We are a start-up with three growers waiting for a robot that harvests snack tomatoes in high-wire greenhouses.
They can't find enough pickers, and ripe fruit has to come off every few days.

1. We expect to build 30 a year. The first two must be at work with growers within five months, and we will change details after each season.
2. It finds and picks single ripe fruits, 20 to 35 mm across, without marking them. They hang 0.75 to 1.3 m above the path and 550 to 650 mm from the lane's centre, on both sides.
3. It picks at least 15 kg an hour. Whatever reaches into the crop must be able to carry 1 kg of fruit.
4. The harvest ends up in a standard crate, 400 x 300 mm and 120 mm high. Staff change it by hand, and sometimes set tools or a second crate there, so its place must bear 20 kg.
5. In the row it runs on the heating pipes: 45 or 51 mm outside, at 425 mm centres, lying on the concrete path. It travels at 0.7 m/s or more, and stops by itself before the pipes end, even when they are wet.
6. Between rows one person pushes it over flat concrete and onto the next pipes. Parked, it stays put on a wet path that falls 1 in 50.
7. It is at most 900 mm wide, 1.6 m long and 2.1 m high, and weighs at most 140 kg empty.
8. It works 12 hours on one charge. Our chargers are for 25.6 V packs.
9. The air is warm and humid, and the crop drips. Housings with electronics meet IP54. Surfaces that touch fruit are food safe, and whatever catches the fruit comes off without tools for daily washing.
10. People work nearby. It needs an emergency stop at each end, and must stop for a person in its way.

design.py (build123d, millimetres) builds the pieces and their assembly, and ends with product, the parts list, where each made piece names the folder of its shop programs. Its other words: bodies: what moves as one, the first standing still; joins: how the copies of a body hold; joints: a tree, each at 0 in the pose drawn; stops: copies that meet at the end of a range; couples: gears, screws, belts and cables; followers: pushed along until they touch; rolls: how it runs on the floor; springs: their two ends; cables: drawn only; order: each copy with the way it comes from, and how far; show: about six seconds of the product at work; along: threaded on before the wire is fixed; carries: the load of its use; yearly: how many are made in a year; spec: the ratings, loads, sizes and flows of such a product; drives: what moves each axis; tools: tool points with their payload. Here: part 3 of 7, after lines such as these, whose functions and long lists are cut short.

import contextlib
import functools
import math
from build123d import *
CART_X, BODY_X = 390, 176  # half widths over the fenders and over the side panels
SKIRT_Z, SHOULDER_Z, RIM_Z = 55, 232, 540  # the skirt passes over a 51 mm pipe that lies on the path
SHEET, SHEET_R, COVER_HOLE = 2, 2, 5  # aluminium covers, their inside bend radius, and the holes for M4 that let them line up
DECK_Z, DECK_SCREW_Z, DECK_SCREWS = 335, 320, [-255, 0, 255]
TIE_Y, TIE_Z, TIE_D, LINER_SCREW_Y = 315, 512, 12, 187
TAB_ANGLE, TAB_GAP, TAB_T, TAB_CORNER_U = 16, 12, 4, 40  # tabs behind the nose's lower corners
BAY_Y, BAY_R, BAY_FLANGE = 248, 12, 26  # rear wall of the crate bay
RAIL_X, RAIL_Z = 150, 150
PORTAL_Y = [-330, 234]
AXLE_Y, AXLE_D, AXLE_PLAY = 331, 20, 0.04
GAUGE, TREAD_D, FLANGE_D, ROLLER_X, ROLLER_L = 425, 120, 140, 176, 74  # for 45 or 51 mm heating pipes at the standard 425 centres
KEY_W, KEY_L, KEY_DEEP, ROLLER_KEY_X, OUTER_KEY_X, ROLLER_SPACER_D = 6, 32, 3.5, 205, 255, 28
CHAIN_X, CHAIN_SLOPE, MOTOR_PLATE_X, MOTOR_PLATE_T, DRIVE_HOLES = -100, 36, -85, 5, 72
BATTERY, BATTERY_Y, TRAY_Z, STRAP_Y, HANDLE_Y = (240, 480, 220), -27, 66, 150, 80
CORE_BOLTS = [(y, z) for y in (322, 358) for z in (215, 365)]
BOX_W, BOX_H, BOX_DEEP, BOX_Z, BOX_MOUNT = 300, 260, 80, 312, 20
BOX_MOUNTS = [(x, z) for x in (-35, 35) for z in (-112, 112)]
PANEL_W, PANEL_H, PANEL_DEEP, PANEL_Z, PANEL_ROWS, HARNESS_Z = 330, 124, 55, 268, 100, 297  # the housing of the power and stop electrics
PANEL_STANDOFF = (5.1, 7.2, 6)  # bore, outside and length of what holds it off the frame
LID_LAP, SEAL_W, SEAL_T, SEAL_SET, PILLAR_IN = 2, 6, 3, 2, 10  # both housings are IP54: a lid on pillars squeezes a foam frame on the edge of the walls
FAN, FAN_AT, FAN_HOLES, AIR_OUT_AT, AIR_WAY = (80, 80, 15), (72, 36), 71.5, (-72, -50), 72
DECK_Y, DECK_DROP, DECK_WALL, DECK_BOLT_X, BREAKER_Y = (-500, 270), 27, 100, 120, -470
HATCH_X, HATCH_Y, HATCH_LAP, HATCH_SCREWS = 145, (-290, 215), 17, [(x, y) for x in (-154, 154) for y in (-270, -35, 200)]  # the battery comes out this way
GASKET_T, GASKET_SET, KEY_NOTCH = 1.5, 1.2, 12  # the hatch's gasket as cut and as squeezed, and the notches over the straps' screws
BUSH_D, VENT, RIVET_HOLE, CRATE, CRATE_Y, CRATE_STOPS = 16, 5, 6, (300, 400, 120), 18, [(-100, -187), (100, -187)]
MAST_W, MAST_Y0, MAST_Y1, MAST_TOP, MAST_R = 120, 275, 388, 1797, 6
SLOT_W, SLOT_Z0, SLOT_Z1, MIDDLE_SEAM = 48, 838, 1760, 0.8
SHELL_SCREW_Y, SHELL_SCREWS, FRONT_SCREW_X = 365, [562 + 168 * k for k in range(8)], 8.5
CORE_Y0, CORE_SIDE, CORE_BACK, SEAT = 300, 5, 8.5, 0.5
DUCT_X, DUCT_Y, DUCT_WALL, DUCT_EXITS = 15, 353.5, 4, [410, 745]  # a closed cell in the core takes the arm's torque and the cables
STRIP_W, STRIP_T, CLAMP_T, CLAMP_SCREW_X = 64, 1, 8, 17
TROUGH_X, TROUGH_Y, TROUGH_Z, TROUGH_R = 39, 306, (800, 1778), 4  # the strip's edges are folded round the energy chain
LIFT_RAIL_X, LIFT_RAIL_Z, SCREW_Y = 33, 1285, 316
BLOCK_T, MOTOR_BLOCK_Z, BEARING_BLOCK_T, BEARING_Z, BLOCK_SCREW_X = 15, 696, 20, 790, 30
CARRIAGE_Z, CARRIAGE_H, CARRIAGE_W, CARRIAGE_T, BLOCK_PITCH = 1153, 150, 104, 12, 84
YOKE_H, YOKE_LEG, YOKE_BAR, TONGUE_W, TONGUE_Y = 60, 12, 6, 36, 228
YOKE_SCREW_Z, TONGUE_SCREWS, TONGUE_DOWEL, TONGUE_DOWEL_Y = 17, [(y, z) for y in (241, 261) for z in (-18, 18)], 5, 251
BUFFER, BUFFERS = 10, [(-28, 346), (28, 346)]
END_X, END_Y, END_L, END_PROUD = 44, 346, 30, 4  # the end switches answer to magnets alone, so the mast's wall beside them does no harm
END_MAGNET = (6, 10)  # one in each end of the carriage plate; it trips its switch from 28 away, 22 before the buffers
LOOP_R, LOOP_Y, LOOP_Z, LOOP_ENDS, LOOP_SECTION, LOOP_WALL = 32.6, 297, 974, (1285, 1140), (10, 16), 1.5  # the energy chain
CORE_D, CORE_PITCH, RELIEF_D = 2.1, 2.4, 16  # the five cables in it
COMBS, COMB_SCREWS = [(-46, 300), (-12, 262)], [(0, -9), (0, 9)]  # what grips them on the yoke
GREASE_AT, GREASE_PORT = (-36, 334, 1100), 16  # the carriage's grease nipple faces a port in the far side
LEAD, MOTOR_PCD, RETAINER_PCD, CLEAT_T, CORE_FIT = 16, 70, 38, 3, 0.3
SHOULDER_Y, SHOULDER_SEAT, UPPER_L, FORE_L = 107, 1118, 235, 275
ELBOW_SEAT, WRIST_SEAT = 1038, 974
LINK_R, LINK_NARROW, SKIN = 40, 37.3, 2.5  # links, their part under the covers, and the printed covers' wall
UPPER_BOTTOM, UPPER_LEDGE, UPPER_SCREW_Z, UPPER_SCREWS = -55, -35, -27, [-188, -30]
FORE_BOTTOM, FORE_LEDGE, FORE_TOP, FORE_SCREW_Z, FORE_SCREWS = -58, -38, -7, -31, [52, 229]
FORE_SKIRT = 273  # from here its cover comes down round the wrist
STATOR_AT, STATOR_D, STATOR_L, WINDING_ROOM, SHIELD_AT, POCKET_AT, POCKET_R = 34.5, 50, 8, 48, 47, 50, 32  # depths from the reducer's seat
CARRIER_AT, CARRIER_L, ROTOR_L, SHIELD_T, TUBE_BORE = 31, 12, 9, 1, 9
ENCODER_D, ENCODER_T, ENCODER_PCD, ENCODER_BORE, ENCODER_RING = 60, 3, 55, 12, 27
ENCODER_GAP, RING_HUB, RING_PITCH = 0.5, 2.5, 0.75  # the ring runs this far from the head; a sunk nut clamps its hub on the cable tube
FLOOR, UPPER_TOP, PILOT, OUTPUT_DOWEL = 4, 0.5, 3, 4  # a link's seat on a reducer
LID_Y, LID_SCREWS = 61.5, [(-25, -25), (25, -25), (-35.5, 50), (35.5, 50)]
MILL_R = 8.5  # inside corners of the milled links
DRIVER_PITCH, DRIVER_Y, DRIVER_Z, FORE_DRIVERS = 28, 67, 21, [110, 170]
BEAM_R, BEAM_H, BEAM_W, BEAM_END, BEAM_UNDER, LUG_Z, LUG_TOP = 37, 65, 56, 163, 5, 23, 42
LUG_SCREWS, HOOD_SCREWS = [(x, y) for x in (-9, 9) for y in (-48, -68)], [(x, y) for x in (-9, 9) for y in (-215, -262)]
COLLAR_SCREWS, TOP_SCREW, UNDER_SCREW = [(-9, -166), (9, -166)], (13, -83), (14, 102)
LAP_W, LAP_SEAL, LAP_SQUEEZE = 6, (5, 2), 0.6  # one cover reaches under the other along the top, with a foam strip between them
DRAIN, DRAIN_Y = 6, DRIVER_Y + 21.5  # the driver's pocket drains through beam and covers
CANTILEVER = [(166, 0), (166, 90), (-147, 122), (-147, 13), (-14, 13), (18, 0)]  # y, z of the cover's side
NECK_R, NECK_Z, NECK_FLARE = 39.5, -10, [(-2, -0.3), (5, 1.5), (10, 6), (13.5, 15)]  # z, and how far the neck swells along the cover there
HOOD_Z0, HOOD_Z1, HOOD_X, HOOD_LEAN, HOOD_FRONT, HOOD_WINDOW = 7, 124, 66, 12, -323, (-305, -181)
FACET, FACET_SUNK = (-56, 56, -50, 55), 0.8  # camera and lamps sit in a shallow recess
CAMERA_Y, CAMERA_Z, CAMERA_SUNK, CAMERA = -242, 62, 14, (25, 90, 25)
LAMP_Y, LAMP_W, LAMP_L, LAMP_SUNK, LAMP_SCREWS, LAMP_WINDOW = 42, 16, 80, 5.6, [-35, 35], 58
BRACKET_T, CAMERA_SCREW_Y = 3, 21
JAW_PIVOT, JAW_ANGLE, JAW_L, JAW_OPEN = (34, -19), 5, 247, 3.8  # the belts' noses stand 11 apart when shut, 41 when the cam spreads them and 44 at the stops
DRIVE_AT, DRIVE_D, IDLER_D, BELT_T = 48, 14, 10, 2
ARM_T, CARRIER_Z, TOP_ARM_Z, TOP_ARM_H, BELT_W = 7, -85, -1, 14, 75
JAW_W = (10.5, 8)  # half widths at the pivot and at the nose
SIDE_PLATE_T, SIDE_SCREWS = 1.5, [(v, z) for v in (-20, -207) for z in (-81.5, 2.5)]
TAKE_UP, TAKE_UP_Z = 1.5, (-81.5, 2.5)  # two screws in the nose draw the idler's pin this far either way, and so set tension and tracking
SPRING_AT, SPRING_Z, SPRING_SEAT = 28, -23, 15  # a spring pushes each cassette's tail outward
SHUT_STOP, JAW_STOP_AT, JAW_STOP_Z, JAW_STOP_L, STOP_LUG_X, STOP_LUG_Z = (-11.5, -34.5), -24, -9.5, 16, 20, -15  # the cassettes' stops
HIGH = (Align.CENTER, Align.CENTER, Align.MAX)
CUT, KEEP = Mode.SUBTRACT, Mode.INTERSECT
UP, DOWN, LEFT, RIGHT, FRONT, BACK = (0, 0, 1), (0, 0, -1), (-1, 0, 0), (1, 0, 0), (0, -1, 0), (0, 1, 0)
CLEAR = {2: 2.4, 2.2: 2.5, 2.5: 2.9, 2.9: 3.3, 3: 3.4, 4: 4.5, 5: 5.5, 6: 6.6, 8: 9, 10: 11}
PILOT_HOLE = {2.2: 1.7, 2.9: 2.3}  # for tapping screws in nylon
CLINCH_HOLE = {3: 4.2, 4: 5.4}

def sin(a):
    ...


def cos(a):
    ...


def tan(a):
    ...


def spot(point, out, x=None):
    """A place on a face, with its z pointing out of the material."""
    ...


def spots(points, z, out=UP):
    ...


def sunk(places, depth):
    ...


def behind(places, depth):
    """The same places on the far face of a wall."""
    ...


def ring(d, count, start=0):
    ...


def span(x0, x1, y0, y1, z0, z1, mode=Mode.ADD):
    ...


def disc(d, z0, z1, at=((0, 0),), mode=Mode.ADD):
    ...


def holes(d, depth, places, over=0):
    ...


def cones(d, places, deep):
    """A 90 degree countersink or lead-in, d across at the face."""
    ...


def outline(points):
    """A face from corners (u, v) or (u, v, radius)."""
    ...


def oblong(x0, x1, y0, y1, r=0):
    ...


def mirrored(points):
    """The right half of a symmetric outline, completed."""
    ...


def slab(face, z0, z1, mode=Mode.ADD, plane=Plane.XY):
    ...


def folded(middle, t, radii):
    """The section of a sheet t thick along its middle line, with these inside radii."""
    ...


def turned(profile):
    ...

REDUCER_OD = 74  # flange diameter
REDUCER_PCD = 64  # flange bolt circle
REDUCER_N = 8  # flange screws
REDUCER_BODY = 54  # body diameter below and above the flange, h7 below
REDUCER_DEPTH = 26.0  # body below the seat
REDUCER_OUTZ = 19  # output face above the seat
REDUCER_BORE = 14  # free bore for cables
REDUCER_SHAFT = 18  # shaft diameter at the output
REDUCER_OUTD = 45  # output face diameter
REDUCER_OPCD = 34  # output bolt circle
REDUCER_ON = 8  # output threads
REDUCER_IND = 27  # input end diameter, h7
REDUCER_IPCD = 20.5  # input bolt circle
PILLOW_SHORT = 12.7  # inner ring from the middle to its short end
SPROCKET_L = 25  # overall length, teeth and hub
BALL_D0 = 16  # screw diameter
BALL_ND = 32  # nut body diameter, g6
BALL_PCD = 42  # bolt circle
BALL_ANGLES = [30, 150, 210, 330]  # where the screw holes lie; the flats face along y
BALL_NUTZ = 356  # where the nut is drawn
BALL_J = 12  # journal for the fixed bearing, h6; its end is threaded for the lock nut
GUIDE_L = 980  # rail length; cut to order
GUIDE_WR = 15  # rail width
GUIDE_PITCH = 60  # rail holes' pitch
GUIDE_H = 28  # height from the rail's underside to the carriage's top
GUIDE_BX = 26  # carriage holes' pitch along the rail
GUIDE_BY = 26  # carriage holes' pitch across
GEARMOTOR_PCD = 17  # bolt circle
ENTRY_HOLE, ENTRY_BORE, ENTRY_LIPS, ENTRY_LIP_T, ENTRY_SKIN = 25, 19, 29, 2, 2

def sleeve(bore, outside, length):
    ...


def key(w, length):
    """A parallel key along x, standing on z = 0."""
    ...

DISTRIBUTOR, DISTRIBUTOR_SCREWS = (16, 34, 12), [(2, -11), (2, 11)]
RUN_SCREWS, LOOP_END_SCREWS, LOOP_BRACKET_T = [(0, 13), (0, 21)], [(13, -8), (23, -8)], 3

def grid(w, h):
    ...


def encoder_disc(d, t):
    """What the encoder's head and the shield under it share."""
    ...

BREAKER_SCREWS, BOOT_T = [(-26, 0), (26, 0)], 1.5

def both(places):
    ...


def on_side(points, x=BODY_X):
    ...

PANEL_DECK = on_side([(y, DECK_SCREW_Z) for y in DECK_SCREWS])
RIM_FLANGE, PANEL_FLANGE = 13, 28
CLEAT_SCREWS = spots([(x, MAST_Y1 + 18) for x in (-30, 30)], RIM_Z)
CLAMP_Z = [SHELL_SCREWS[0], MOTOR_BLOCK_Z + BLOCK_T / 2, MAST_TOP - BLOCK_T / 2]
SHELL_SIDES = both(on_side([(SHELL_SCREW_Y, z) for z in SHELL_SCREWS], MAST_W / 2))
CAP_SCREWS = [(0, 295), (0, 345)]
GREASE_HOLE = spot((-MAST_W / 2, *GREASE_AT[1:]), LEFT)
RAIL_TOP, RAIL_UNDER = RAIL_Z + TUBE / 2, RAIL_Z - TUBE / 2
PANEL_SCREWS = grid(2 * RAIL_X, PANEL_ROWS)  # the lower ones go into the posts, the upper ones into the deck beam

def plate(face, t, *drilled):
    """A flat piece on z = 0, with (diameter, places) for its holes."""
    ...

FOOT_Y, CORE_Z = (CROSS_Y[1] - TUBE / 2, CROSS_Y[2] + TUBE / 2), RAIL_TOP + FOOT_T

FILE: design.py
AXLE_KEYS = [spot((AXLE_D / 2 - KEY_DEEP, 0, z), RIGHT, UP) for z in (-ROLLER_KEY_X, ROLLER_KEY_X, -OUTER_KEY_X, SPROCKET_L / 2 - 4 - CHAIN_X)]
AXLE_ENDS = (-ROLLER_X - ROLLER_L - SPROCKET_L, ROLLER_X + ROLLER_L)
AXLE_FACES = [spot((0, 0, z), out) for z, out in zip(AXLE_ENDS, (DOWN, UP))]


def make_axle():
    r, (low, high) = (AXLE_D - AXLE_PLAY) / 2, AXLE_ENDS
    with BuildPart() as axle:
        turned([(0, low), (r - 1, low), (r, low + 1), (r, high - 1), (r - 1, high), (0, high)])
        add([place * key(KEY_W, KEY_L) for place in AXLE_KEYS], mode=CUT)
        holes(8, 18, AXLE_FACES)
    return axle.part


ROLLER_KEYWAY, ROLLER_SPACER_L = AXLE_D / 2 - KEY_DEEP + KEY_W + 0.3, ROLLER_X - RAIL_X - PILLOW_SHORT
ROLLER_PROFILE = [(FLANGE_D / 2, 0), (FLANGE_D / 2, 12), (TREAD_D / 2, 18), (TREAD_D / 2, ROLLER_L - 2), (TREAD_D / 2 - 2, ROLLER_L)]


def make_rail_roller():
    with BuildPart() as roller:
        turned([(AXLE_D / 2, 0), *ROLLER_PROFILE, (AXLE_D / 2, ROLLER_L)])
        span(0, ROLLER_KEYWAY, -KEY_W / 2, KEY_W / 2, 0, ROLLER_L, CUT)
    return roller.part


def make_roller_spacer():
    """It hands the pipe's push on the roller's flange to the bearing."""
    return sleeve(AXLE_D + 0.1, ROLLER_SPACER_D, ROLLER_SPACER_L)


TRAY_W, TRAY_L, TRAY_LIP, STRAP_T = BATTERY[0] + 2, BATTERY[1] + 2, 30, 3
STRAP_BOLTS = [(x, y) for x in (-RAIL_X, RAIL_X) for y in (-STRAP_Y, STRAP_Y)]


def make_battery_tray():
    x, y, t, top = (TRAY_W + SHEET) / 2, (TRAY_L + SHEET) / 2, SHEET, RAIL_TOP - TRAY_Z + SHEET / 2
    with BuildPart() as tray:
        slab(folded(mirrored([(RAIL_X + 13, top), (x, top), (x, t / 2)]), t, [SHEET_R] * 4), SHEET_R - TRAY_L / 2, TRAY_L / 2 - SHEET_R, plane=Plane.XZ)
        slab(folded([(-y, TRAY_LIP), (-y, t / 2), (y, t / 2), (y, TRAY_LIP)], t, [SHEET_R] * 2), 10 - TRAY_W / 2, TRAY_W / 2 - 10, plane=Plane.YZ)
        disc(CLEAR[10], 0, top + t, [(x, y - BATTERY_Y) for x, y in STRAP_BOLTS], CUT)
        disc(20, 0, t, [(0, -150), (0, 150)], CUT)  # drains
    return tray.part


def make_battery_strap():
    x, top = (TRAY_W + STRAP_T) / 2, TRAY_Z + BATTERY[2] - RAIL_TOP + STRAP_T / 2
    with BuildPart() as strap:
        slab(folded(mirrored([(RAIL_X + 13, STRAP_T / 2), (x, STRAP_T / 2), (x, top)]), STRAP_T, [STRAP_T] * 4), -15, 15, plane=Plane.XZ)
        disc(CLEAR[10], 0, STRAP_T, [(-RAIL_X, 0), (RAIL_X, 0)], CUT)
    return strap.part


def tray(w, h, deep):
    """Back, top and bottom of a housing. Its two ends are welded in, all round."""
    y = (h - SHEET) / 2
    slab(folded(mirrored([(y, deep), (y, SHEET / 2)]), SHEET, [SHEET_R] * 2), -w / 2, w / 2, plane=Plane.YZ)

def tray_end(h, deep):
    return plate(outline(mirrored([(h / 2 - SHEET, deep), (h / 2 - SHEET, SHEET, SHEET_R)])), SHEET)


def lid_outline(w, h, inset=0):
    x, y = w / 2 + LID_LAP - inset, h / 2 + LID_LAP - inset
    return oblong(-x, x, -y, y, 2)


def lid_gasket(w, h):
    with BuildPart() as gasket:
        slab(lid_outline(w, h), 0, SEAL_T)
        slab(lid_outline(w, h, SEAL_W), 0, SEAL_T, CUT)
    return gasket.part


# What the drive panel carries: x on the panel, and size
PANEL_UNITS = {"Contactor": ([-142, -101], (38, 40, 46)), "Servo driver": ([-47, 29], (66, 76, 28)), "Safety relay": ([87], (45, 76, 40)), "Fuse holder": ([122, 137, 152], (14, 56, 20))}
unit_screws = lambda name: [(x, s * (PANEL_UNITS[name][1][1] / 2 + 6)) for x in PANEL_UNITS[name][0] for s in (-1, 1)]
CHOPPER, CHOPPER_SCREWS = (100, 50, 30), unit_screws("Servo driver")[::2]  # outside, on the drivers' lower screws, where its heat does no harm
CHOPPER_AT = tuple(sum(pair) / 2 for pair in zip(*CHOPPER_SCREWS))
CHOPPER_THREADS = [(x - CHOPPER_AT[0], 0) for x, _ in CHOPPER_SCREWS]
UNIT_SCREWS = [p for name in PANEL_UNITS for p in unit_screws(name) if p not in CHOPPER_SCREWS]
PANEL_PILLARS = [(x, y) for x in (-135, CHOPPER_AT[0], 135) for _, y in PANEL_SCREWS[:2]]
PANEL_ENTRIES = {use: (kind, spot((x, -PANEL_H / 2, deep), FRONT, RIGHT)) for use, kind, x, deep in (  # all in its bottom
    ("lift", "Motor entry", -62, 22), ("power", "Power entry", -30, 36), ("travel", "Motor entry", 38, 22), ("signal", "Signal entry", 76, 36), ("harness", "Harness entry", 113, 36))}


def make_drive_panel():
    with BuildPart() as panel:
        tray(PANEL_W, PANEL_H, PANEL_DEEP)
        disc(PANEL_STANDOFF[1], 0, SHEET, PANEL_SCREWS + CHOPPER_SCREWS, CUT)
        disc(CLINCH_HOLE[4], 0, SHEET, UNIT_SCREWS, CUT)
        disc(CLEAR[4], 0, SHEET, PANEL_PILLARS, CUT)
        holes(ENTRY_HOLE, SHEET, [place for _, place in PANEL_ENTRIES.values()])
    return panel.part


def make_panel_end():
    return tray_end(PANEL_H, PANEL_DEEP)


def make_panel_lid():
    return plate(lid_outline(PANEL_W, PANEL_H), SHEET, (CLEAR[4], PANEL_PILLARS))


def make_panel_gasket():
    return lid_gasket(PANEL_W, PANEL_H)


def hatch_opening(t):
    slab(oblong(-HATCH_X, HATCH_X, *HATCH_Y, 10), 0, t, CUT)
    for y in (-STRAP_Y, STRAP_Y):
        slab(oblong(-RAIL_X - KEY_NOTCH / 2, RAIL_X + KEY_NOTCH / 2, y - KEY_NOTCH / 2, y + KEY_NOTCH / 2, 4), 0, t, CUT)


def make_crate_deck():
    x, t, front = BODY_X - 1.5 * SHEET, SHEET, DECK_Y[0] - SHEET_R - 1.5 * SHEET
    with BuildPart() as deck:
        slab(folded(mirrored([(x, t - DECK_DROP), (x, t / 2)]), t, [SHEET_R] * 2), -DECK_Y[1], -DECK_Y[0], plane=Plane.XZ)
        slab(folded([(front, DECK_WALL), (front, t / 2), (DECK_Y[0], t / 2)], t, [SHEET_R]), RIM_FLANGE - BODY_X, BODY_X - RIM_FLANGE, plane=Plane.YZ)  # the bay's front wall
        disc(COVER_HOLE, 0, t, [(s * DECK_BOLT_X, y) for s in (-1, 1) for y in PORTAL_Y], CUT)
        disc(CLEAR[3], 0, t, [(x, y + BREAKER_Y) for x, y in BREAKER_SCREWS], CUT)
        slab(oblong(-16, 16, BREAKER_Y - 8, BREAKER_Y + 8, 1), 0, t, CUT)
        holes(CLINCH_HOLE[4], 2 * t, [Pos(0, 0, -DECK_Z) * place for place in both(PANEL_DECK)])
        hatch_opening(t)
        disc(CLINCH_HOLE[4], 0, t, HATCH_SCREWS, CUT)
    return deck.part


def hatch_blank(t):
    return plate(oblong(-HATCH_X - HATCH_LAP, HATCH_X + HATCH_LAP, HATCH_Y[0] - HATCH_LAP, BAY_Y - BAY_FLANGE - 1, 6), t, (COVER_HOLE, HATCH_SCREWS))


def make_battery_hatch():
    with BuildPart() as hatch:
        add(hatch_blank(SHEET))
        disc(CLEAR[6], 0, SHEET, CRATE_STOPS, CUT)
    return hatch.part


def make_hatch_gasket():
    with BuildPart() as gasket:
        add(hatch_blank(GASKET_T))
        hatch_opening(GASKET_T)
    return gasket.part


CLEAT_BOLTS = [(-25, RIM_Z - 26), (25, RIM_Z - 26)]


def make_deck_cleat():
    t, z = CLEAT_T, RIM_Z - SHEET - CLEAT_T / 2
    with BuildPart() as cleat:
        slab(folded([(MAST_Y1 + t / 2, RIM_Z - 36), (MAST_Y1 + t / 2, z), (MAST_Y1 + 28, z)], t, [t]), -42, 42, plane=Plane.YZ)
        holes(CLINCH_HOLE[4], SHEET + t, CLEAT_SCREWS)
        holes(CLEAR[5], t, [spot((x, MAST_Y1 + t, z), BACK) for x, z in CLEAT_BOLTS])
    return cleat.part


# What the electronics box carries: place, size and tapped holes
BOX_UNITS = {"Computer": ((72, 52), (130, 90, 60), grid(100, 60)), "Converter": ((-72, -72), (100, 50, 25), [(-35, 0), (35, 0)]), "Router": ((75, -72), (90, 56, 25), [(-30, 0), (30, 0)])}
IO_BOARD, IO_BOARD_AT, STANDOFF = (110, 80), (-72, 52), 8
IO_BOARD_HOLES = grid(IO_BOARD[0] - 8, IO_BOARD[1] - 8)
IO_TERMINALS = {"logic": (-39, -33), "converter": (-26, -33), "drive": (25, -33), "arm": (41, -33)}
IO_PLUGS = {"front": (-9.9, -34), "rear": (9.8, -34), "relay": (6, -24), "front end": (-34, 34), "rear end": (-19, 34), "crate": (-4, 34), "bottom": (9, 34), "top": (22, 34),
            **{f"{name} bus": (48, 20 - 14 * k) for k, name in enumerate(("computer", "driver", "arm"))}}
BOX_ENTRIES = {use: (kind, spot((-x, HARNESS_Z - BOX_Z, 0), DOWN, LEFT)) for use, kind, x in (  # x as in the cart
    ("screen", "Screen entry", -95), ("mast", "Mast entry", 0), ("harness", "Harness entry", 93), ("tail", "Tail entry", 124))}
BOX_PILLARS = [(i * (BOX_W / 2 - PILLAR_IN), j * (BOX_H / 2 - PILLAR_IN)) for i in (-1, 0, 1) for j in (-1, 0, 1) if i or j]
moved = lambda points, by: [(x + by[0], y + by[1]) for x, y in points]
FAN_SCREWS, AIR_OUT_SCREWS = (moved(grid(FAN_HOLES, FAN_HOLES), at) for at in (FAN_AT, AIR_OUT_AT))


def make_electronics_box():
    with BuildPart() as box:
        tray(BOX_W, BOX_H, BOX_DEEP)
        disc(CLEAR[6], 0, SHEET, BOX_MOUNTS, CUT)
        disc(CLEAR[4], 0, SHEET, BOX_PILLARS, CUT)
        holes(ENTRY_HOLE, SHEET, [place for _, place in BOX_ENTRIES.values()])
        disc(CLINCH_HOLE[3], 0, SHEET, moved(IO_BOARD_HOLES, IO_BOARD_AT), CUT)
        for at, _, threads in BOX_UNITS.values():
            disc(CLEAR[4], 0, SHEET, moved(threads, at), CUT)
    return box.part


def make_box_end():
    return tray_end(BOX_H, BOX_DEEP)


def make_box_lid():
    return plate(lid_outline(BOX_W, BOX_H), SHEET, (CLEAR[4], BOX_PILLARS + FAN_SCREWS), (CLINCH_HOLE[4], AIR_OUT_SCREWS), (AIR_WAY, [FAN_AT, AIR_OUT_AT]))


def make_box_gasket():
    return lid_gasket(BOX_W, BOX_H)


def make_safety_board():
    return plate(oblong(-IO_BOARD[0] / 2, IO_BOARD[0] / 2, -IO_BOARD[1] / 2, IO_BOARD[1] / 2), 1.6, (3.2, IO_BOARD_HOLES))


GLUE, SPACER_D = 0.2, 12


def make_cover_spacer():
    return sleeve(COVER_HOLE, SPACER_D, TAB_GAP - GLUE)


# ==== Inside the mast. The blocks have their origin on the ball screw's axis
CORE_X, CORE_IN, CORE_FLOOR = MAST_W / 2 - SHEET, MAST_W / 2 - SHEET - CORE_SIDE, MAST_Y1 - CORE_BACK
SEAT_Y, STRIP_Y = CORE_FLOOR + SEAT, MAST_Y0 + SHEET + CLAMP_T
CARRIAGE_Y = SEAT_Y - GUIDE_H - CARRIAGE_T
BLOCKS = [(MOTOR_BLOCK_Z, BLOCK_T), (BEARING_Z - BEARING_BLOCK_T, BEARING_BLOCK_T), (MAST_TOP - BLOCK_T, BLOCK_T)]
RAIL_HOLES = [(x, LIFT_RAIL_Z + GUIDE_PITCH * k) for x in (-LIFT_RAIL_X, LIFT_RAIL_X) for k in range(-8, 9)]
CORE_SECTION = mirrored([(DUCT_X, DUCT_Y), (DUCT_X, CORE_FLOOR), (CORE_IN, CORE_FLOOR), (CORE_IN, CORE_Y0), (CORE_X, CORE_Y0), (CORE_X, MAST_Y1)])
DUCT = mirrored([(DUCT_X - DUCT_WALL, DUCT_Y + DUCT_WALL), (DUCT_X - DUCT_WALL, CORE_FLOOR)])
on_back = lambda points: [spot((x, MAST_Y1, z), BACK) for x, z in points]
BLOCK_SCREWS = on_back([(x, z + t / 2) for z, t in BLOCKS for x in (-BLOCK_SCREW_X, BLOCK_SCREW_X)])
CORE_MOUNTS = on_back([(x, BOX_Z + z) for x, z in BOX_MOUNTS])
CORE_STAYS = both(on_side([(TIE_Y, TIE_Z)], CORE_X))
SEAT_L, SEAT_ROOM, CABLE_WAY, DUCT_HOLE = GUIDE_L + 16, 0.5, 18, 8
RAIL_SEATS = [sorted((s * (LIFT_RAIL_X - GUIDE_WR / 2), s * (LIFT_RAIL_X + GUIDE_WR / 2 + SEAT_ROOM))) for s in (-1, 1)]


def make_mast_core():
    with BuildPart() as core:
        slab(outline(CORE_SECTION), CORE_Z, MAST_TOP)
        slab(outline(DUCT), CORE_Z, MAST_TOP, CUT)
        holes(DUCT_HOLE, DUCT_WALL, [spot((0, DUCT_Y, z), FRONT) for z in (CORE_Z + 8, *DUCT_EXITS)])  # the lowest drains it
        holes(GREASE_PORT + 4, CORE_SIDE, sunk([GREASE_HOLE], SHEET))
        for edges in RAIL_SEATS:  # a seat's inner edge lines its rail up, and the outer one leaves it room
            slab(oblong(*edges, LIFT_RAIL_Z - SEAT_L / 2, LIFT_RAIL_Z + SEAT_L / 2, 6.5), -SEAT_Y, -CORE_FLOOR, CUT, Plane.XZ)
        holes(4, CORE_BACK, on_back(RAIL_HOLES))
        holes(5, CORE_BACK, on_back(CLEAT_BOLTS))
        holes(6, CORE_BACK, CORE_MOUNTS)
        holes(CABLE_WAY, CORE_BACK, on_back([(0, HARNESS_Z)]))
        countersunk(6, CORE_BACK, BLOCK_SCREWS)
        holes(4, CORE_SIDE, sunk(SHELL_SIDES, SHEET) + CORE_STAYS)
        holes(CLEAR[8], CORE_SIDE, both(on_side(CORE_BOLTS, CORE_X)))
    return core.part


def mast_block(t, clamp):
    x, y0, y1 = CORE_IN - CORE_FIT, STRIP_Y + STRIP_T - SCREW_Y, CORE_FLOOR - SCREW_Y
    slab(oblong(-x, x, y0, y1, 2), 0, t)
    slab(oblong(-DUCT_X - 3, DUCT_X + 3, DUCT_Y - 2.5 - SCREW_Y, y1 + 10, 6.5), 0, t, CUT)
    holes(6, 15, [spot((s * BLOCK_SCREW_X, y1, t / 2), BACK) for s in (-1, 1)])
    if clamp:
        holes(4, 10, [spot((s * CLAMP_SCREW_X, y0, t / 2), FRONT) for s in (-1, 1)])


def stroke_end(t):
    disc(8, 0, t, [(END_X, END_Y - SCREW_Y)], CUT)
    disc(4, 0, t, moved(BUFFERS, (0, -SCREW_Y)), CUT)


def make_motor_block():
    with BuildPart() as block:
        mast_block(BLOCK_T, True)
        disc(50, 0, 4, mode=CUT)  # the motor's pilot
        disc(40, 0, BLOCK_T, mode=CUT)
        cones(51, spots([(0, 0)], 0, DOWN), 0.5)
        disc(5, 0, BLOCK_T, ring(MOTOR_PCD, 4, 45), CUT)
    return block.part


def make_bearing_block():
    t = BEARING_BLOCK_T
    with BuildPart() as block:
        mast_block(t, False)
        disc(28, t - 16, t, mode=CUT)  # two 6001 bearings
        disc(24, 0, t, mode=CUT)
        cones(29, spots([(0, 0)], t), 0.5)
        disc(3, t - 7, t, ring(RETAINER_PCD, 3, 90), CUT)
        stroke_end(t)
    return block.part


RELIEFS = [(LOOP_R, LOOP_Y - SCREW_Y)]


def make_top_block():
    with BuildPart() as block:
        mast_block(BLOCK_T, True)
        disc(26, 3, BLOCK_T, mode=CUT)  # a 6000 bearing floats here
        disc(22, 0, BLOCK_T, mode=CUT)
        cones(27, spots([(0, 0)], BLOCK_T), 0.5)
        disc(4, 0, BLOCK_T, moved(CAP_SCREWS, (0, -SCREW_Y)), CUT)
        disc(RELIEF_D, 0, BLOCK_T, RELIEFS, CUT)
        disc(3, 0, 7, moved(RUN_SCREWS, RELIEFS[0]), CUT)
        stroke_end(BLOCK_T)
    return block.part


def make_bearing_retainer():
    with BuildSketch() as face:
        Circle(RETAINER_PCD / 2 + 6)
    return plate(face.face(), 3, (24, [(0, 0)]), (CLEAR[3], ring(RETAINER_PCD, 3, 90)))


def make_bearing_spacer():
    return sleeve(BALL_J + 0.1, BALL_D0, 8)


NUT_X, NUT_H, NUT_Z, NUT_SCREWS = 26, 30, BEARING_Z + BALL_NUTZ, [(-17.5, 13), (17.5, 13)]
NUT_BOLTS = [(BALL_PCD / 2 * cos(a), BALL_PCD / 2 * sin(a)) for a in BALL_ANGLES]
CARRIAGE_BLOCKS = grid(2 * LIFT_RAIL_X, BLOCK_PITCH)
CARRIAGE_SCREWS = [p for at in CARRIAGE_BLOCKS for p in moved(grid(GUIDE_BY, GUIDE_BX), at)]
YOKE_SCREWS = grid(CARRIAGE_W - YOKE_LEG, 2 * YOKE_SCREW_Z)
END_MAGNETS = [spot((END_X, s * CARRIAGE_H / 2, CARRIAGE_Y + CARRIAGE_T - END_Y), (0, s, 0)) for s in (1, -1)]


def make_carriage_plate():
    t = CARRIAGE_T
    with BuildPart() as part:
        slab(oblong(-CARRIAGE_W / 2, CARRIAGE_W / 2, -CARRIAGE_H / 2, CARRIAGE_H / 2, 3), 0, t)
        disc(CLEAR[4], 0, t, CARRIAGE_SCREWS, CUT)
        disc(8, t - 4.5, t, CARRIAGE_SCREWS, CUT)
        disc(CLEAR[6], 0, t, NUT_SCREWS, CUT)
        disc(11, 0, 6.5, NUT_SCREWS, CUT)
        disc(4, 0, t, YOKE_SCREWS + moved(DISTRIBUTOR_SCREWS, (GREASE_AT[0], GREASE_AT[2] - CARRIAGE_Z)), CUT)
        disc(9, 0, t, mirrored([(LIFT_RAIL_X, 0)]), CUT)  # for the blocks' grease lines
        holes(END_MAGNET[0], END_MAGNET[1] + 2, END_MAGNETS)
    return part.part


def make_nut_bracket():
    y = CARRIAGE_Y - SCREW_Y
    with BuildPart() as bracket:
        slab(outline(mirrored([(NUT_X, -22, 8), (NUT_X, y)])), 0, NUT_H)
        disc(BALL_ND + 0.6, 0, NUT_H, mode=CUT)  # the nut finds the screw's line before it is tightened
        cones(BALL_ND + 1.6, spots([(0, 0)], 0, DOWN), 0.5)
        disc(4, 0, 12.5, NUT_BOLTS, CUT)
        holes(6, 14, [spot((x, y, CARRIAGE_Z + z - NUT_Z), BACK) for x, z in NUT_SCREWS])
        holes(3, 7, [spot((-NUT_X, LOOP_Y + y - SCREW_Y, NUT_H + z), LEFT) for y, z in LOOP_END_SCREWS])
    return bracket.part


YOKE_Y = MAST_Y0 + SHEET + 1
YOKE_FRONT = [spot((x, YOKE_Y, z), FRONT) for x, z in YOKE_SCREWS]


def make_yoke():
    x0, x1 = CARRIAGE_W / 2 - YOKE_LEG, CARRIAGE_W / 2
    with BuildPart() as yoke:
        slab(outline(mirrored([(TONGUE_W / 2, TONGUE_Y, MILL_R + 0.5), (TONGUE_W / 2, YOKE_Y, 6.5), (x1, YOKE_Y), (x1, CARRIAGE_Y), (x0, CARRIAGE_Y), (x0, YOKE_Y + YOKE_BAR, 6.5)])), -YOKE_H / 2, YOKE_H / 2)
        holes(CLEAR[4], CARRIAGE_Y - YOKE_Y, YOKE_FRONT)
        holes(8, 22, YOKE_FRONT)
        holes(6, TONGUE_W, on_side(TONGUE_SCREWS, TONGUE_W / 2))
        holes(TONGUE_DOWEL, TONGUE_W, on_side([(TONGUE_DOWEL_Y, 0)], TONGUE_W / 2))
        holes(3, 7, spots([screw for at in COMBS for screw in moved(COMB_SCREWS, at)], YOKE_H / 2))
    return yoke.part


COMB_H, COMB_FOOT, COMB_LOWEST = 19, 3, 7


def make_cable_comb():
    with BuildPart() as comb:
        slab(oblong(-5.5, 5.5, -13, 13, 2), 0, COMB_FOOT)
        slab(oblong(-5.5, 5.5, -4, 4, 2), 0, COMB_H)
        span(-0.85, 0.85, -4, 4, COMB_LOWEST - CORE_D / 2, COMB_H, CUT)  # the slot pinches the cores
        disc(CLEAR[3], 0, COMB_FOOT, COMB_SCREWS, CUT)
    return comb.part


CLAMP_SCREWS = [(-CLAMP_SCREW_X, 0), (CLAMP_SCREW_X, 0)]


def make_slot_strip():
    x, y = TROUGH_X - STRIP_T / 2, STRIP_Y + STRIP_T / 2
    with BuildPart() as strip:
        span(-STRIP_W / 2, STRIP_W / 2, STRIP_Y, STRIP_Y + STRIP_T, CLAMP_Z[0] - BLOCK_T / 2, MAST_TOP)
        slab(folded(mirrored([(x, TROUGH_Y), (x, y)]), STRIP_T, [TROUGH_R] * 2), *TROUGH_Z)
        holes(CLEAR[4], STRIP_T, [spot((u, STRIP_Y, z), FRONT) for z in CLAMP_Z for u, _ in CLAMP_SCREWS])
    return strip.part


def make_strip_clamp():
    with BuildPart() as clamp:
        span(-STRIP_W / 2, STRIP_W / 2, -BLOCK_T / 2, BLOCK_T / 2, 0, CLAMP_T)
        countersunk(4, CLAMP_T, spots(CLAMP_SCREWS, CLAMP_T))
        disc(3, 0, CLAMP_T, [(-FRONT_SCREW_X, 0), (FRONT_SCREW_X, 0)], CUT)
    return clamp.part


# ==== Arm
REDUCER_BOLTS, OUTPUT_BOLTS = ring(REDUCER_PCD, REDUCER_N, 22.5), ring(REDUCER_OPCD, REDUCER_ON, 22.5)
INPUT_BOLTS, ENCODER_BOLTS = ring(REDUCER_IPCD, 3, 22.5), ring(ENCODER_PCD, 3, 30)
OUTPUT_PILOT, TUBE_SEAT, DOWEL_AT, ENCODER_AT = REDUCER_OUTD + 0.04, REDUCER_SHAFT + 1, ring(REDUCER_OPCD, 1), SHIELD_AT + SHIELD_T
# A joint's place: the reducer's seat, with z toward its output and y toward its driver
SHOULDER_JOINT = spot((0, 0, 0), DOWN, LEFT)
ELBOW_JOINT = spot((0, 0, 0), UP, RIGHT)
WRIST_JOINT = spot((0, FORE_L, WRIST_SEAT - ELBOW_SEAT), DOWN, RIGHT)
UPPER_Z = SHOULDER_SEAT - REDUCER_OUTZ
ELBOW_FACE = ELBOW_SEAT + REDUCER_OUTZ - UPPER_Z


def in_joint(joint, points, z):
    return [joint * Pos(x, y, z) for x, y in points]


def joint_bores(joint):
    """Seats of reducer, stator and encoder head, with lead-ins, and the threads for reducer and encoder."""
    holes(REDUCER_BODY, REDUCER_DEPTH + 0.5, [joint])
    holes(STATOR_D, STATOR_AT + STATOR_L, [joint])
    holes(WINDING_ROOM, SHIELD_AT, [joint])
    holes(ENCODER_D, POCKET_AT - SHIELD_AT, behind([joint], POCKET_AT))
    cones(ENCODER_D + 0.6, behind([joint], POCKET_AT), 0.3)
    cones(REDUCER_BODY + 1, [joint], 0.5)
    cones(STATOR_D + 1, sunk([joint], REDUCER_DEPTH + 0.5), 0.5)
    holes(3, 7, in_joint(joint, REDUCER_BOLTS, 0))
    holes(2.5, 6, behind(in_joint(joint, ENCODER_BOLTS, 0), SHIELD_AT))


def output_seat(face):
    """What a link has where it sits on a reducer's output; face has its z toward the reducer and its x toward the dowel."""
    holes(OUTPUT_PILOT, 0, [face], PILOT)
    cones(OUTPUT_PILOT + 0.6, sunk([face], -PILOT), 0.3)
    holes(OUTPUT_DOWEL, FLOOR, in_joint(face, DOWEL_AT, 0))
    holes(TUBE_SEAT, FLOOR, [face])
    holes(CLEAR[3], FLOOR, in_joint(face, OUTPUT_BOLTS, 0))


def driver_screws(y, z):
    return spots([(-DRIVER_PITCH / 2, y), (DRIVER_PITCH / 2, y)], z, DOWN)


def countersunk(d, depth, places):
    holes(CLEAR[d], depth, places)
    cones(2.24 * d, places, (2.24 * d - CLEAR[d]) / 2)


def waisted(r, half, way=1):
    """The two corners where flanks 2 x half apart run into a barrel of radius r, with the cutter's radius in them."""
    y = math.sqrt((r + MILL_R) ** 2 - (half + MILL_R) ** 2)
    k = r / (r + MILL_R)
    with BuildSketch() as web:
        Polygon(*mirrored([((half + MILL_R) * k, 0), ((half + MILL_R) * k, way * y * k), (half + MILL_R, way * y)])[::way], align=None)
        with Locations((half + MILL_R, way * y), (-half - MILL_R, way * y)):
            Circle(MILL_R, mode=CUT)
    return web.face()


BEAM_Y, BEAM_Z = SHOULDER_Y, SHOULDER_SEAT
FORK_SCREWS = both(on_side([(y - BEAM_Y, CARRIAGE_Z + z - BEAM_Z) for y, z in TONGUE_SCREWS], BEAM_W / 2))
FORK_DOWELS = both(on_side([(TONGUE_DOWEL_Y - BEAM_Y, CARRIAGE_Z - BEAM_Z)], BEAM_W / 2))


def make_cantilever_beam():
    with BuildPart() as beam:
        disc(2 * BEAM_R, 0, BEAM_H)
        slab(oblong(-BEAM_W / 2, BEAM_W / 2, 0, BEAM_END, 2), BEAM_UNDER, BEAM_H)
        slab(waisted(BEAM_R, BEAM_W / 2), BEAM_UNDER, BEAM_H)
        slab(oblong(-18, 18, TOP_SCREW[1] - 8, 0, 4), LUG_Z, LUG_TOP)
        slab(waisted(BEAM_R, 18, -1), LUG_Z, LUG_TOP)
        x = TONGUE_W / 2 + 0.04  # the fork, with a lead-in; its root stops on the tongue's tip
        slab(outline(mirrored([(x, TONGUE_Y - BEAM_Y, MILL_R), (x, BEAM_END - 1), (x + 1, BEAM_END)])), 0, BEAM_H, CUT)
        disc(2 * POCKET_R, POCKET_AT, BEAM_H, mode=CUT)
        slab(oblong(-17, 17, 0, TONGUE_Y - BEAM_Y + 10), POCKET_AT, BEAM_H, CUT)  # cable way
        slab(oblong(-23, 23, DRIVER_Y - 25, DRIVER_Y + 25, MILL_R), DRIVER_Z, BEAM_H, CUT)
        disc(DRAIN, BEAM_UNDER, DRIVER_Z, [(0, DRAIN_Y)], CUT)
        joint_bores(SHOULDER_JOINT)
        countersunk(3, DRIVER_Z - BEAM_UNDER, driver_screws(DRIVER_Y, BEAM_UNDER))
        holes(4, 10, both(spots([TOP_SCREW], LUG_TOP) + spots([UNDER_SCREW], BEAM_UNDER, DOWN)))
        disc(CLEAR[4], LUG_Z, LUG_TOP, LUG_SCREWS, CUT)
        holes(CLEAR[6], 11, FORK_SCREWS)
        holes(TONGUE_DOWEL, 11, FORK_DOWELS)
    return beam.part


def lid_pocket(z0, z1, way):
    slab(outline(mirrored([(POCKET_R, 0), (POCKET_R, way * 55, MILL_R)])), z0, z1, CUT)
    disc(2 * POCKET_R, z0, z1, mode=CUT)


def link_sides(ys, z, x=LINK_R):
    return both(on_side([(y, z) for y in ys], x))


def make_upper_link():
    elbow = [(0, -UPPER_L)]
    with BuildPart() as link:
        disc(2 * LINK_R, UPPER_BOTTOM, UPPER_TOP)
        span(-LINK_R, LINK_R, 13 - UPPER_L, 0, UPPER_BOTTOM, UPPER_LEDGE)
        disc(2 * MILL_R, UPPER_BOTTOM, UPPER_LEDGE, mirrored([(LINK_NARROW + MILL_R, 13 - UPPER_L)]), CUT)
        for s in (1, -1):
            span(s * LINK_NARROW, s * (LINK_R + 1), -LINK_R, LINK_R, UPPER_LEDGE, UPPER_TOP, CUT)
        span(-LINK_NARROW, LINK_NARROW, -UPPER_L, 0, UPPER_BOTTOM, UPPER_TOP)
        disc(2 * LINK_NARROW, UPPER_BOTTOM, UPPER_TOP, elbow)
        disc(REDUCER_BODY, UPPER_TOP, PILOT)  # the collar round the shoulder's output
        span(-50, 50, -UPPER_L - 50, 39 - UPPER_L, UPPER_BOTTOM, UPPER_BOTTOM + 5, CUT)  # clears the elbow's screws
        span(-50, 50, -LID_Y - 0.5, 50, UPPER_BOTTOM, UPPER_BOTTOM + SHEET, CUT)
        lid_pocket(UPPER_BOTTOM, -FLOOR, -1)
        slab(oblong(-POCKET_R, POCKET_R, 38 - UPPER_L, -42, MILL_R), UPPER_BOTTOM + FLOOR, UPPER_TOP, CUT)
        span(-POCKET_R, POCKET_R, -UPPER_L, 60 - UPPER_L, ELBOW_FACE + FLOOR, UPPER_TOP, CUT)
        disc(2 * POCKET_R, ELBOW_FACE + FLOOR, UPPER_TOP, elbow, CUT)
        disc(REDUCER_BODY + 2, UPPER_BOTTOM, ELBOW_FACE - PILOT, elbow, CUT)
        output_seat(spot((0, 0, 0), UP, LEFT))
        output_seat(spot((0, -UPPER_L, ELBOW_FACE), DOWN, RIGHT))
        holes(3, 6, spots([(x, -y) for x, y in LID_SCREWS], UPPER_BOTTOM + SHEET, DOWN))
        holes(3, 8, link_sides(UPPER_SCREWS, UPPER_SCREW_Z, LINK_NARROW))
    return link.part


def make_fore_link():
    wrist, seat = [(0, FORE_L)], WRIST_SEAT - ELBOW_SEAT
    with BuildPart() as link:
        disc(2 * LINK_R, FORE_BOTTOM, 0)
        span(-LINK_R, LINK_R, 0, FORE_SKIRT - 1, FORE_BOTTOM, FORE_LEDGE)
        disc(2 * MILL_R, FORE_BOTTOM, FORE_LEDGE, mirrored([(LINK_NARROW + MILL_R, FORE_SKIRT - 1)]), CUT)
        span(-LINK_NARROW, LINK_NARROW, 0, FORE_L, FORE_BOTTOM, FORE_TOP)
        slab(waisted(LINK_R, LINK_NARROW), FORE_LEDGE, FORE_TOP)
        disc(2 * LINK_NARROW, FORE_BOTTOM, FORE_TOP, wrist)
        disc(REDUCER_OD, seat, FORE_BOTTOM, wrist)
        span(-50, 50, -50, LID_Y + 0.5, FORE_BOTTOM, FORE_BOTTOM + SHEET, CUT)
        lid_pocket(FORE_BOTTOM, -POCKET_AT, 1)
        slab(oblong(-POCKET_R, POCKET_R, 42, FORE_L - 36, MILL_R), FORE_BOTTOM + FLOOR, FORE_TOP, CUT)
        span(-20, 20, FORE_L - 50, FORE_L, seat + POCKET_AT, FORE_TOP, CUT)
        disc(2 * POCKET_R, seat + POCKET_AT, FORE_TOP, wrist, CUT)
        joint_bores(ELBOW_JOINT)
        joint_bores(WRIST_JOINT)
        for y in FORE_DRIVERS:
            countersunk(3, FLOOR, driver_screws(y, FORE_BOTTOM))
        holes(3, 6, spots(LID_SCREWS, FORE_BOTTOM + SHEET, DOWN))
        holes(3, 8, link_sides(FORE_SCREWS, FORE_SCREW_Z, LINK_NARROW))
    return link.part


def make_link_lid():
    with BuildPart() as lid:
        disc(2 * LINK_R, 0, SHEET)
        span(-LINK_R, LINK_R, 0, LID_Y, 0, SHEET)
        disc(CLEAR[3], 0, SHEET, LID_SCREWS, CUT)
    return lid.part


def hood_over(y0, y1, z0, z1, inset):
    """A link cover's outside or inside: round at y1, open at y0, with its top edge rounded."""
    with BuildPart() as body:
        span(inset - LINK_R, LINK_R - inset, y0, y1, z0 - inset, z1 - inset)
        disc(2 * (LINK_R - inset), z0 - inset, z1 - inset, [(0, y1)])
        if not inset:
            fillet([e for e in body.edges().group_by(Axis.Z)[-1] if abs(e.center().Y - y0) > 1], 4)
    return body.part


UPPER_COVER_TOP, FORE_COVER_TOP, CAP_HOLE = UPPER_TOP + SKIN + 0.3, FORE_TOP + SKIN + 0.3, 52


def make_upper_cover():
    skirt = ELBOW_SEAT + 1 - UPPER_Z
    with BuildPart() as cover:
        add(hood_over(8, -UPPER_L, skirt, UPPER_COVER_TOP, 0))
        add(hood_over(9, -UPPER_L, skirt, UPPER_COVER_TOP, SKIN), mode=CUT)
        slab(outline([(12 - UPPER_L, skirt - 1), (12 - UPPER_L, UPPER_LEDGE + 0.4, 1), (8, UPPER_LEDGE + 0.4, 8), (8, 10), (20, 10), (20, skirt - 1)]), -50, 50, CUT, Plane.YZ)
        disc(REDUCER_BODY + 8, 0, 10, mode=CUT)
        span(-REDUCER_BODY / 2 - 4, REDUCER_BODY / 2 + 4, 0, 10, 0, 10, CUT)
        disc(CAP_HOLE, 0, 10, [(0, -UPPER_L)], CUT)
        holes(CLEAR[3], SKIN + 1, link_sides(UPPER_SCREWS, UPPER_SCREW_Z))
    return cover.part


def make_elbow_cap():
    r = CAP_HOLE / 2 - 0.15
    with BuildPart() as cap:
        turned([(0, 0), (r - 2, 0), (r - 2, -SKIN), (r - 0.5, -SKIN), (r, 0.5 - SKIN), (r, 0), (35, 0), (35, 1), (33, 2.5), (0, 2.5)])
    return cap.part

def make_fore_cover():
    with BuildPart() as cover:
        add(hood_over(13, FORE_L, FORE_BOTTOM, FORE_COVER_TOP, 0))
        add(hood_over(12, FORE_L, FORE_BOTTOM, FORE_COVER_TOP, SKIN), mode=CUT)
        disc(2 * LINK_R + 1, FORE_LEDGE, 0, mode=CUT)
        slab(outline([(20, 0), (20, FORE_LEDGE + 0.4, 14), (FORE_SKIRT, FORE_LEDGE + 0.4, 4), (FORE_SKIRT, FORE_BOTTOM - 1), (0, FORE_BOTTOM - 1), (0, 0)]), -50, 50, CUT, Plane.YZ)
        holes(CLEAR[3], SKIN + 1, link_sides(FORE_SCREWS, FORE_SCREW_Z))
    return cover.part


COVER_SIDE, COVER_WALL = [(y + 20 * (y > 100) - 20 * (y < -100), z) for y, z in CANTILEVER], SKIN - 0.1  # it runs on past both open ends
ROOF_FALL = Vector(0, *COVER_SIDE[1]) - Vector(0, *COVER_SIDE[2])
ROOF = spot(Vector(0, *COVER_SIDE[2]) + ROOF_FALL / 2, Vector(RIGHT).cross(ROOF_FALL), RIGHT)
LAP_L, LAP_Z = CANTILEVER[0][0] - CANTILEVER[2][0], LAP_SQUEEZE - LAP_SEAL[1] - COVER_WALL


def cantilever_body(inset):
    side = outline(COVER_SIDE)
    with BuildPart() as body:
        slab(offset(side, -inset, kind=Kind.INTERSECTION, mode=Mode.PRIVATE).face() if inset else side, inset - LINK_R, LINK_R - inset, plane=Plane.YZ)
        fillet([e for e in body.edges() if abs(e.center().X) > 1 and abs(e.tangent_at().Y) > 0.5], 7 - inset)
    return body.part


@functools.cache
def cantilever_half():
    y1, y0 = CANTILEVER[0][0], CANTILEVER[2][0]
    with BuildPart() as cover:
        add(cantilever_body(0))
        turned([(0, NECK_Z), (NECK_R, NECK_Z), (NECK_R, 24), (0, 24)])
        flare = [Pos(0, 0, z) * oblong(0.4 - NECK_R, NECK_R - 0.4, -NECK_R - swell, NECK_R + swell, NECK_R - 1) for z, swell in NECK_FLARE]
        loft(flare)
        extrude(flare[-1], 7, dir=UP)
        add(cantilever_body(COVER_WALL), mode=CUT)
        disc(2 * BEAM_R + 0.8, NECK_Z - 1, 25, mode=CUT)
        span(-50, 50, y0, y1, -20, 140, KEEP)
        fillet(cover.faces().sort_by(Axis.Y)[-1].outer_wire().edges(), 2)
        span(0.1, 50, y0, y1, -20, 140, KEEP)
        with BuildPart():  # posts for the two screws
            disc(10, 1, BEAM_UNDER, [UNDER_SCREW])
            disc(13, LUG_TOP, 130, [TOP_SCREW])
            add(cantilever_body(1), mode=KEEP)
        disc(CLEAR[4], -1, BEAM_UNDER, [UNDER_SCREW], CUT)
        disc(CLEAR[4], LUG_TOP, 130, [TOP_SCREW], CUT)
        disc(8.5, LUG_TOP + BEAM_UNDER, 130, [TOP_SCREW], CUT)
        disc(DRAIN + 2, -1, BEAM_UNDER, [(0, DRAIN_Y)], CUT)
    return cover.part


def make_left_cantilever_cover():
    lap = outline([(0.1, -1), (0.1, LAP_Z), (-LAP_W, LAP_Z), (-LAP_W, LAP_Z - 2), (3, LAP_Z - 2), (3, -1)])
    with BuildPart() as cover:
        add(cantilever_half())
        slab(lap, -LAP_L / 2, LAP_L / 2, plane=Plane(ROOF * Rot(90, 0, 0)))  # what gets into the joint runs down this ledge to the mast's end
    return cover.part


def make_right_cantilever_cover():
    with BuildPart() as cover:
        add(mirror(cantilever_half(), Plane.YZ, mode=Mode.PRIVATE))
    return cover.part


WINDOW = spot((HOOD_X + (CAMERA_Z - HOOD_Z0) * tan(HOOD_LEAN), CAMERA_Y, CAMERA_Z), (cos(HOOD_LEAN), 0, -sin(HOOD_LEAN)), BACK)
LAMPS = [WINDOW * Pos(s * LAMP_Y, 7, 0) for s in (-1, 1)]
CAMERA_BACK = WINDOW * Pos(0, 0, -CAMERA_SUNK - CAMERA[2])


@functools.cache
def hood_body(inset):
    rows, rear = [], CANTILEVER[2][0] - 0.4 - inset
    for z in (HOOD_Z0 + inset, HOOD_Z1 + 10):
        x, lean = HOOD_X - inset / cos(HOOD_LEAN) + (z - HOOD_Z0) * tan(HOOD_LEAN), 4 * (HOOD_Z1 - z) / (HOOD_Z1 - HOOD_Z0)
        y0, y1 = HOOD_WINDOW[0] + inset, HOOD_WINDOW[1] - inset / 2
        corners = [(x, y0, z), (x, y1, z), (LINK_R + 2 - inset / 3, rear, z), (inset / 3 - LINK_R - 2, rear, z), (-x, y1, z), (-x, y0, z)]
        rows.append(Wire([Edge.make_three_point_arc(corners[-1], (0, HOOD_FRONT + lean + inset, z), corners[0]), *[Edge.make_line(a, b) for a, b in zip(corners, corners[1:])]]))
    with BuildPart() as body:
        add(Solid.make_loft(rows, True))
        crown, fall = 1200, 2.5
        with Locations(Pos(0, HOOD_WINDOW[1], HOOD_Z1 + 2 - crown) * Rot(90 + fall, 0, 0)):
            Cylinder(crown - inset, 500, rotation=(0, 0, -90), mode=KEEP)
        fillet([e for e in body.edges() if e.center().Y < rear - 0.5], 6 - inset)
    return body.part


def hood_seam():
    """The line down the middle, which carries on the joint of the cantilever's covers."""
    with BuildPart() as seam:
        span(-MIDDLE_SEAM / 2, MIDDLE_SEAM / 2, HOOD_FRONT - 10, 0, 0, HOOD_Z1 + 10)
        add(hood_body(MIDDLE_SEAM), mode=CUT)
    return seam.part


def hood_part(y0, y1, screws):
    add(hood_body(0))
    add(hood_seam(), mode=CUT)
    add(hood_body(SKIN), mode=CUT)
    span(-120, 120, y0, y1, 0, 140, KEEP)
    disc(10, HOOD_Z0 + 1, LUG_Z - BRACKET_T, screws)
    disc(CLEAR[4], 0, LUG_Z, screws, CUT)


def make_hood():
    w, h, lamps = CAMERA[0] / 2 + 0.7, CAMERA[1] / 2 + 0.7, both(LAMPS)
    funnels = lambda wall, out: [Solid.make_loft([(window * Pos(0, 0, z) * oblong(-a - wall, a + wall, -b - wall, b + wall, 3 + wall)).outer_wire()
                                                  for z, a, b in ((0.5 - CAMERA_SUNK - out, w, h), (out - 0.5, w + 6, h + 2.5))], True) for window in both([WINDOW])]
    with BuildPart() as hood:
        hood_part(-350, HOOD_WINDOW[1] - 0.1, HOOD_SCREWS)
        add(funnels(1.8, 0))
        with Locations(*sunk(lamps, 1)):
            Box(LAMP_W + 5, LAMP_L + 5, LAMP_SUNK + 4, align=HIGH)
        add(funnels(0, 1), mode=CUT)
        with Locations(*sunk(lamps, -1)):
            Box(LAMP_W + 0.8, LAMP_L + 0.8, LAMP_SUNK + 1, align=HIGH, mode=CUT)
            Box(LAMP_W + 3.6, LAMP_WINDOW + 0.6, 1 + SIDE_PLATE_T, align=HIGH, mode=CUT)
            Box(10, 14, 20, align=HIGH, mode=CUT)  # the lamp's plug
        for window in both([WINDOW]):
            slab(oblong(*FACET, 4), -FACET_SUNK, 1, CUT, Plane(window))
        holes(PILOT_HOLE[2.2], 12, [lamp * Pos(0, y) for lamp in lamps for y in LAMP_SCREWS])
    return hood.part


def make_hood_collar():
    with BuildPart() as collar:
        hood_part(HOOD_WINDOW[1] + 0.1, 0, COLLAR_SCREWS)
        slab(oblong(4 - LINK_R, LINK_R - 4, CANTILEVER[3][1] + 3, CANTILEVER[2][1] - 6, 5), -CANTILEVER[2][0], 6 - CANTILEVER[2][0], CUT, Plane.XZ)
    return collar.part


def make_lamp_window():
    with BuildPart() as window:
        slab(oblong(-LAMP_W / 2 - 1.5, LAMP_W / 2 + 1.5, -LAMP_WINDOW / 2, LAMP_WINDOW / 2, 1), 0, SIDE_PLATE_T)
    return window.part


def make_lamp_board():
    with BuildPart() as board:
        slab(oblong(-LAMP_W / 2, LAMP_W / 2, -LAMP_L / 2, LAMP_L / 2), 0, 1.6)
        disc(2.7, 0, 1.6, [(0, y) for y in LAMP_SCREWS], CUT)
    return board.part


CAMERA_PLATE_SCREWS = [(-CAMERA_SCREW_Y, -18), (CAMERA_SCREW_Y, 18)]
CAMERA_SCREWS = [(0, -22.5), (0, 22.5)]


def make_camera_bracket():
    flange, z = Plane(CAMERA_BACK * Pos(0, 0, -1.5 * BRACKET_T)), LUG_Z - BRACKET_T / 2
    at = lambda h: (flange.origin.X + (h - flange.origin.Z) * tan(HOOD_LEAN), h)
    top, low, y0, y1 = flange.origin.Z + 30, LUG_Z + 16, CAMERA_Y - 30, -41
    with BuildPart() as bracket:
        slab(folded([(-at(top)[0], top), (-at(z)[0], z), at(z), at(top)], BRACKET_T, [BRACKET_T] * 2), -y1, -y0, plane=Plane.XZ)
        for place in both([Location(flange)]):
            s, v = (1 if place.position.X > 0 else -1), (low - flange.origin.Z) / cos(HOOD_LEAN)
            slab(outline([(s * 30, 40), (s * 30, v, 8), (s * 210, v), (s * 210, 40)]), -BRACKET_T, BRACKET_T, CUT, Plane(place))
            holes(3, 2 * BRACKET_T, [place * Pos(x, y, BRACKET_T) for x, y in CAMERA_PLATE_SCREWS])
            holes(10, 2 * BRACKET_T, [place * Pos(0, 0, BRACKET_T)])  # the camera's plug
        disc(CLINCH_HOLE[4], 0, LUG_Z, LUG_SCREWS + HOOD_SCREWS + COLLAR_SCREWS, CUT)
    return bracket.part


def make_camera_plate():
    with BuildPart() as plate:
        slab(oblong(-28, 28, -29, 29, 3), -BRACKET_T, 0)
        disc(CLEAR[3], -BRACKET_T, 0, CAMERA_PLATE_SCREWS, CUT)
        disc(10, -BRACKET_T, 0, mode=CUT)
        countersunk(3, BRACKET_T, spots(CAMERA_SCREWS, -BRACKET_T, DOWN))
    return plate.part


def make_rotor_carrier():
    """From its end toward the reducer, on z = 0, down through the rotor."""
    r, collar = 13 - 0.02, CARRIER_L - ROTOR_L
    with BuildPart() as carrier:
        turned([(REDUCER_IND / 2 + 0.02, 0), (16, 0), (16, -collar), (r, -collar), (r, 0.5 - CARRIER_L), (r - 0.5, -CARRIER_L), (REDUCER_BORE / 2, -CARRIER_L), (REDUCER_BORE / 2, -1.5), (REDUCER_IND / 2 + 0.02, -1.5)])
        holes(3.2, CARRIER_L, spots(INPUT_BOLTS, -CARRIER_L, DOWN))
    return carrier.part


def make_motor_shield():
    """Soft steel: with the hub of the encoder's ring it shuts the rotor in, and keeps the motor's field from the encoder."""
    with BuildPart() as shield:
        encoder_disc(ENCODER_D - 0.4, SHIELD_T)
    return shield.part


TUBE_L, TUBE_HUB, TUBE_D, TUBE_NECK = FLOOR + REDUCER_OUTZ + ENCODER_AT + ENCODER_T, 2.4, 13.2, RING_HUB + ENCODER_T
TUBE_FLANGE, TUBE_FLANGE_T, TUBE_THREAD = 40, 2, 4


def make_cable_tube():
    """Its flange lies on z = 0, where the output's screws draw it square. It turns with the output, and its far end carries the encoder's ring."""
    r, seat, neck, rim = TUBE_BORE / 2, TUBE_SEAT / 2 - 0.02, ENCODER_BORE / 2, TUBE_FLANGE / 2
    with BuildPart() as tube:
        turned([(r + 1, TUBE_FLANGE_T), (rim, TUBE_FLANGE_T), (rim, 0), (seat, 0), (seat, 0.4 - TUBE_HUB), (seat - 0.4, -TUBE_HUB), (TUBE_D / 2, -TUBE_HUB), (TUBE_D / 2, TUBE_NECK - TUBE_L),
                (neck, TUBE_NECK - TUBE_L), (neck, 0.5 - TUBE_L), (neck - 0.5, -TUBE_L), (r + 0.3, -TUBE_L), (r, 0.3 - TUBE_L), (r, TUBE_FLANGE_T - 1)])
        disc(CLEAR[3], 0, TUBE_FLANGE_T, OUTPUT_BOLTS, CUT)
    return tube.part


# ==== Head. A cassette has its origin on its pivot, and its nose toward -y
# A pick: the cam spreads the cassettes, the arm sets their noses round the fruit, the cam lets the springs close them, and the belts pull the fruit off and in.
JAWS = [Pos(s * JAW_PIVOT[0], JAW_PIVOT[1]) * Rot(0, 0, -s * JAW_ANGLE) for s in (1, -1)]
JAW_SPLAY = math.degrees(math.atan((JAW_W[0] - JAW_W[1]) / JAW_L))
BELT_Z = CARRIER_Z + ARM_T + 1
GEARMOTOR_SCREWS = ring(GEARMOTOR_PCD, 2, 45)
MOTOR_SCREWS = moved(GEARMOTOR_SCREWS, (0, -DRIVE_AT))
PIVOT_TOP, PIVOT_EYE, BUSH, IDLER_PIN, RIB_Z = -FLOOR - 0.6, 29.3, (5, 9, 5), 4, BELT_Z + BELT_W / 2
PIN_ENDS, NOSE_SCREWS = (TAKE_UP_Z[0] - 3, TAKE_UP_Z[1] + 3), [spot((0, -JAW_L - 6, z), FRONT) for z in TAKE_UP_Z]
SPRINGS = both(on_side([(JAW_PIVOT[1] + SPRING_AT, SPRING_Z)], SPRING_SEAT))


def jaw_side(s):
    """The cassette's flank, with its x along y."""
    return spot((s * JAW_W[0], 0, 0), (s * cos(JAW_SPLAY), -sin(JAW_SPLAY), 0), (s * sin(JAW_SPLAY), cos(JAW_SPLAY), 0))


def side_screws(s):
    return [jaw_side(s) * Pos(v, s * z) for v, z in SIDE_SCREWS]


def jaw_half(y):
    return JAW_W[0] + y * tan(JAW_SPLAY)


def jaw_plan(y1, grow=0):
    return outline(mirrored([(jaw_half(-JAW_L - 6) + grow, -JAW_L - 6, 6), (jaw_half(y1) + grow, y1, 2)]))


def shut_flank(y):
    """Where the near cassette's inner flank lies in the head when it is shut."""
    return tuple((JAWS[0] * Pos(-jaw_half(y), y)).position)[:2]


JAW_STOPS = both(on_side([(JAW_PIVOT[1] + JAW_STOP_AT, JAW_STOP_Z)], STOP_LUG_X))
JAW_STOP_FLOOR = STOP_LUG_X + JAW_STOP_L - JAW_PIVOT[0] - (JAW_STOP_AT + 5) * sin(JAW_ANGLE - JAW_OPEN)  # meets the stop screw's head when the cassette is open
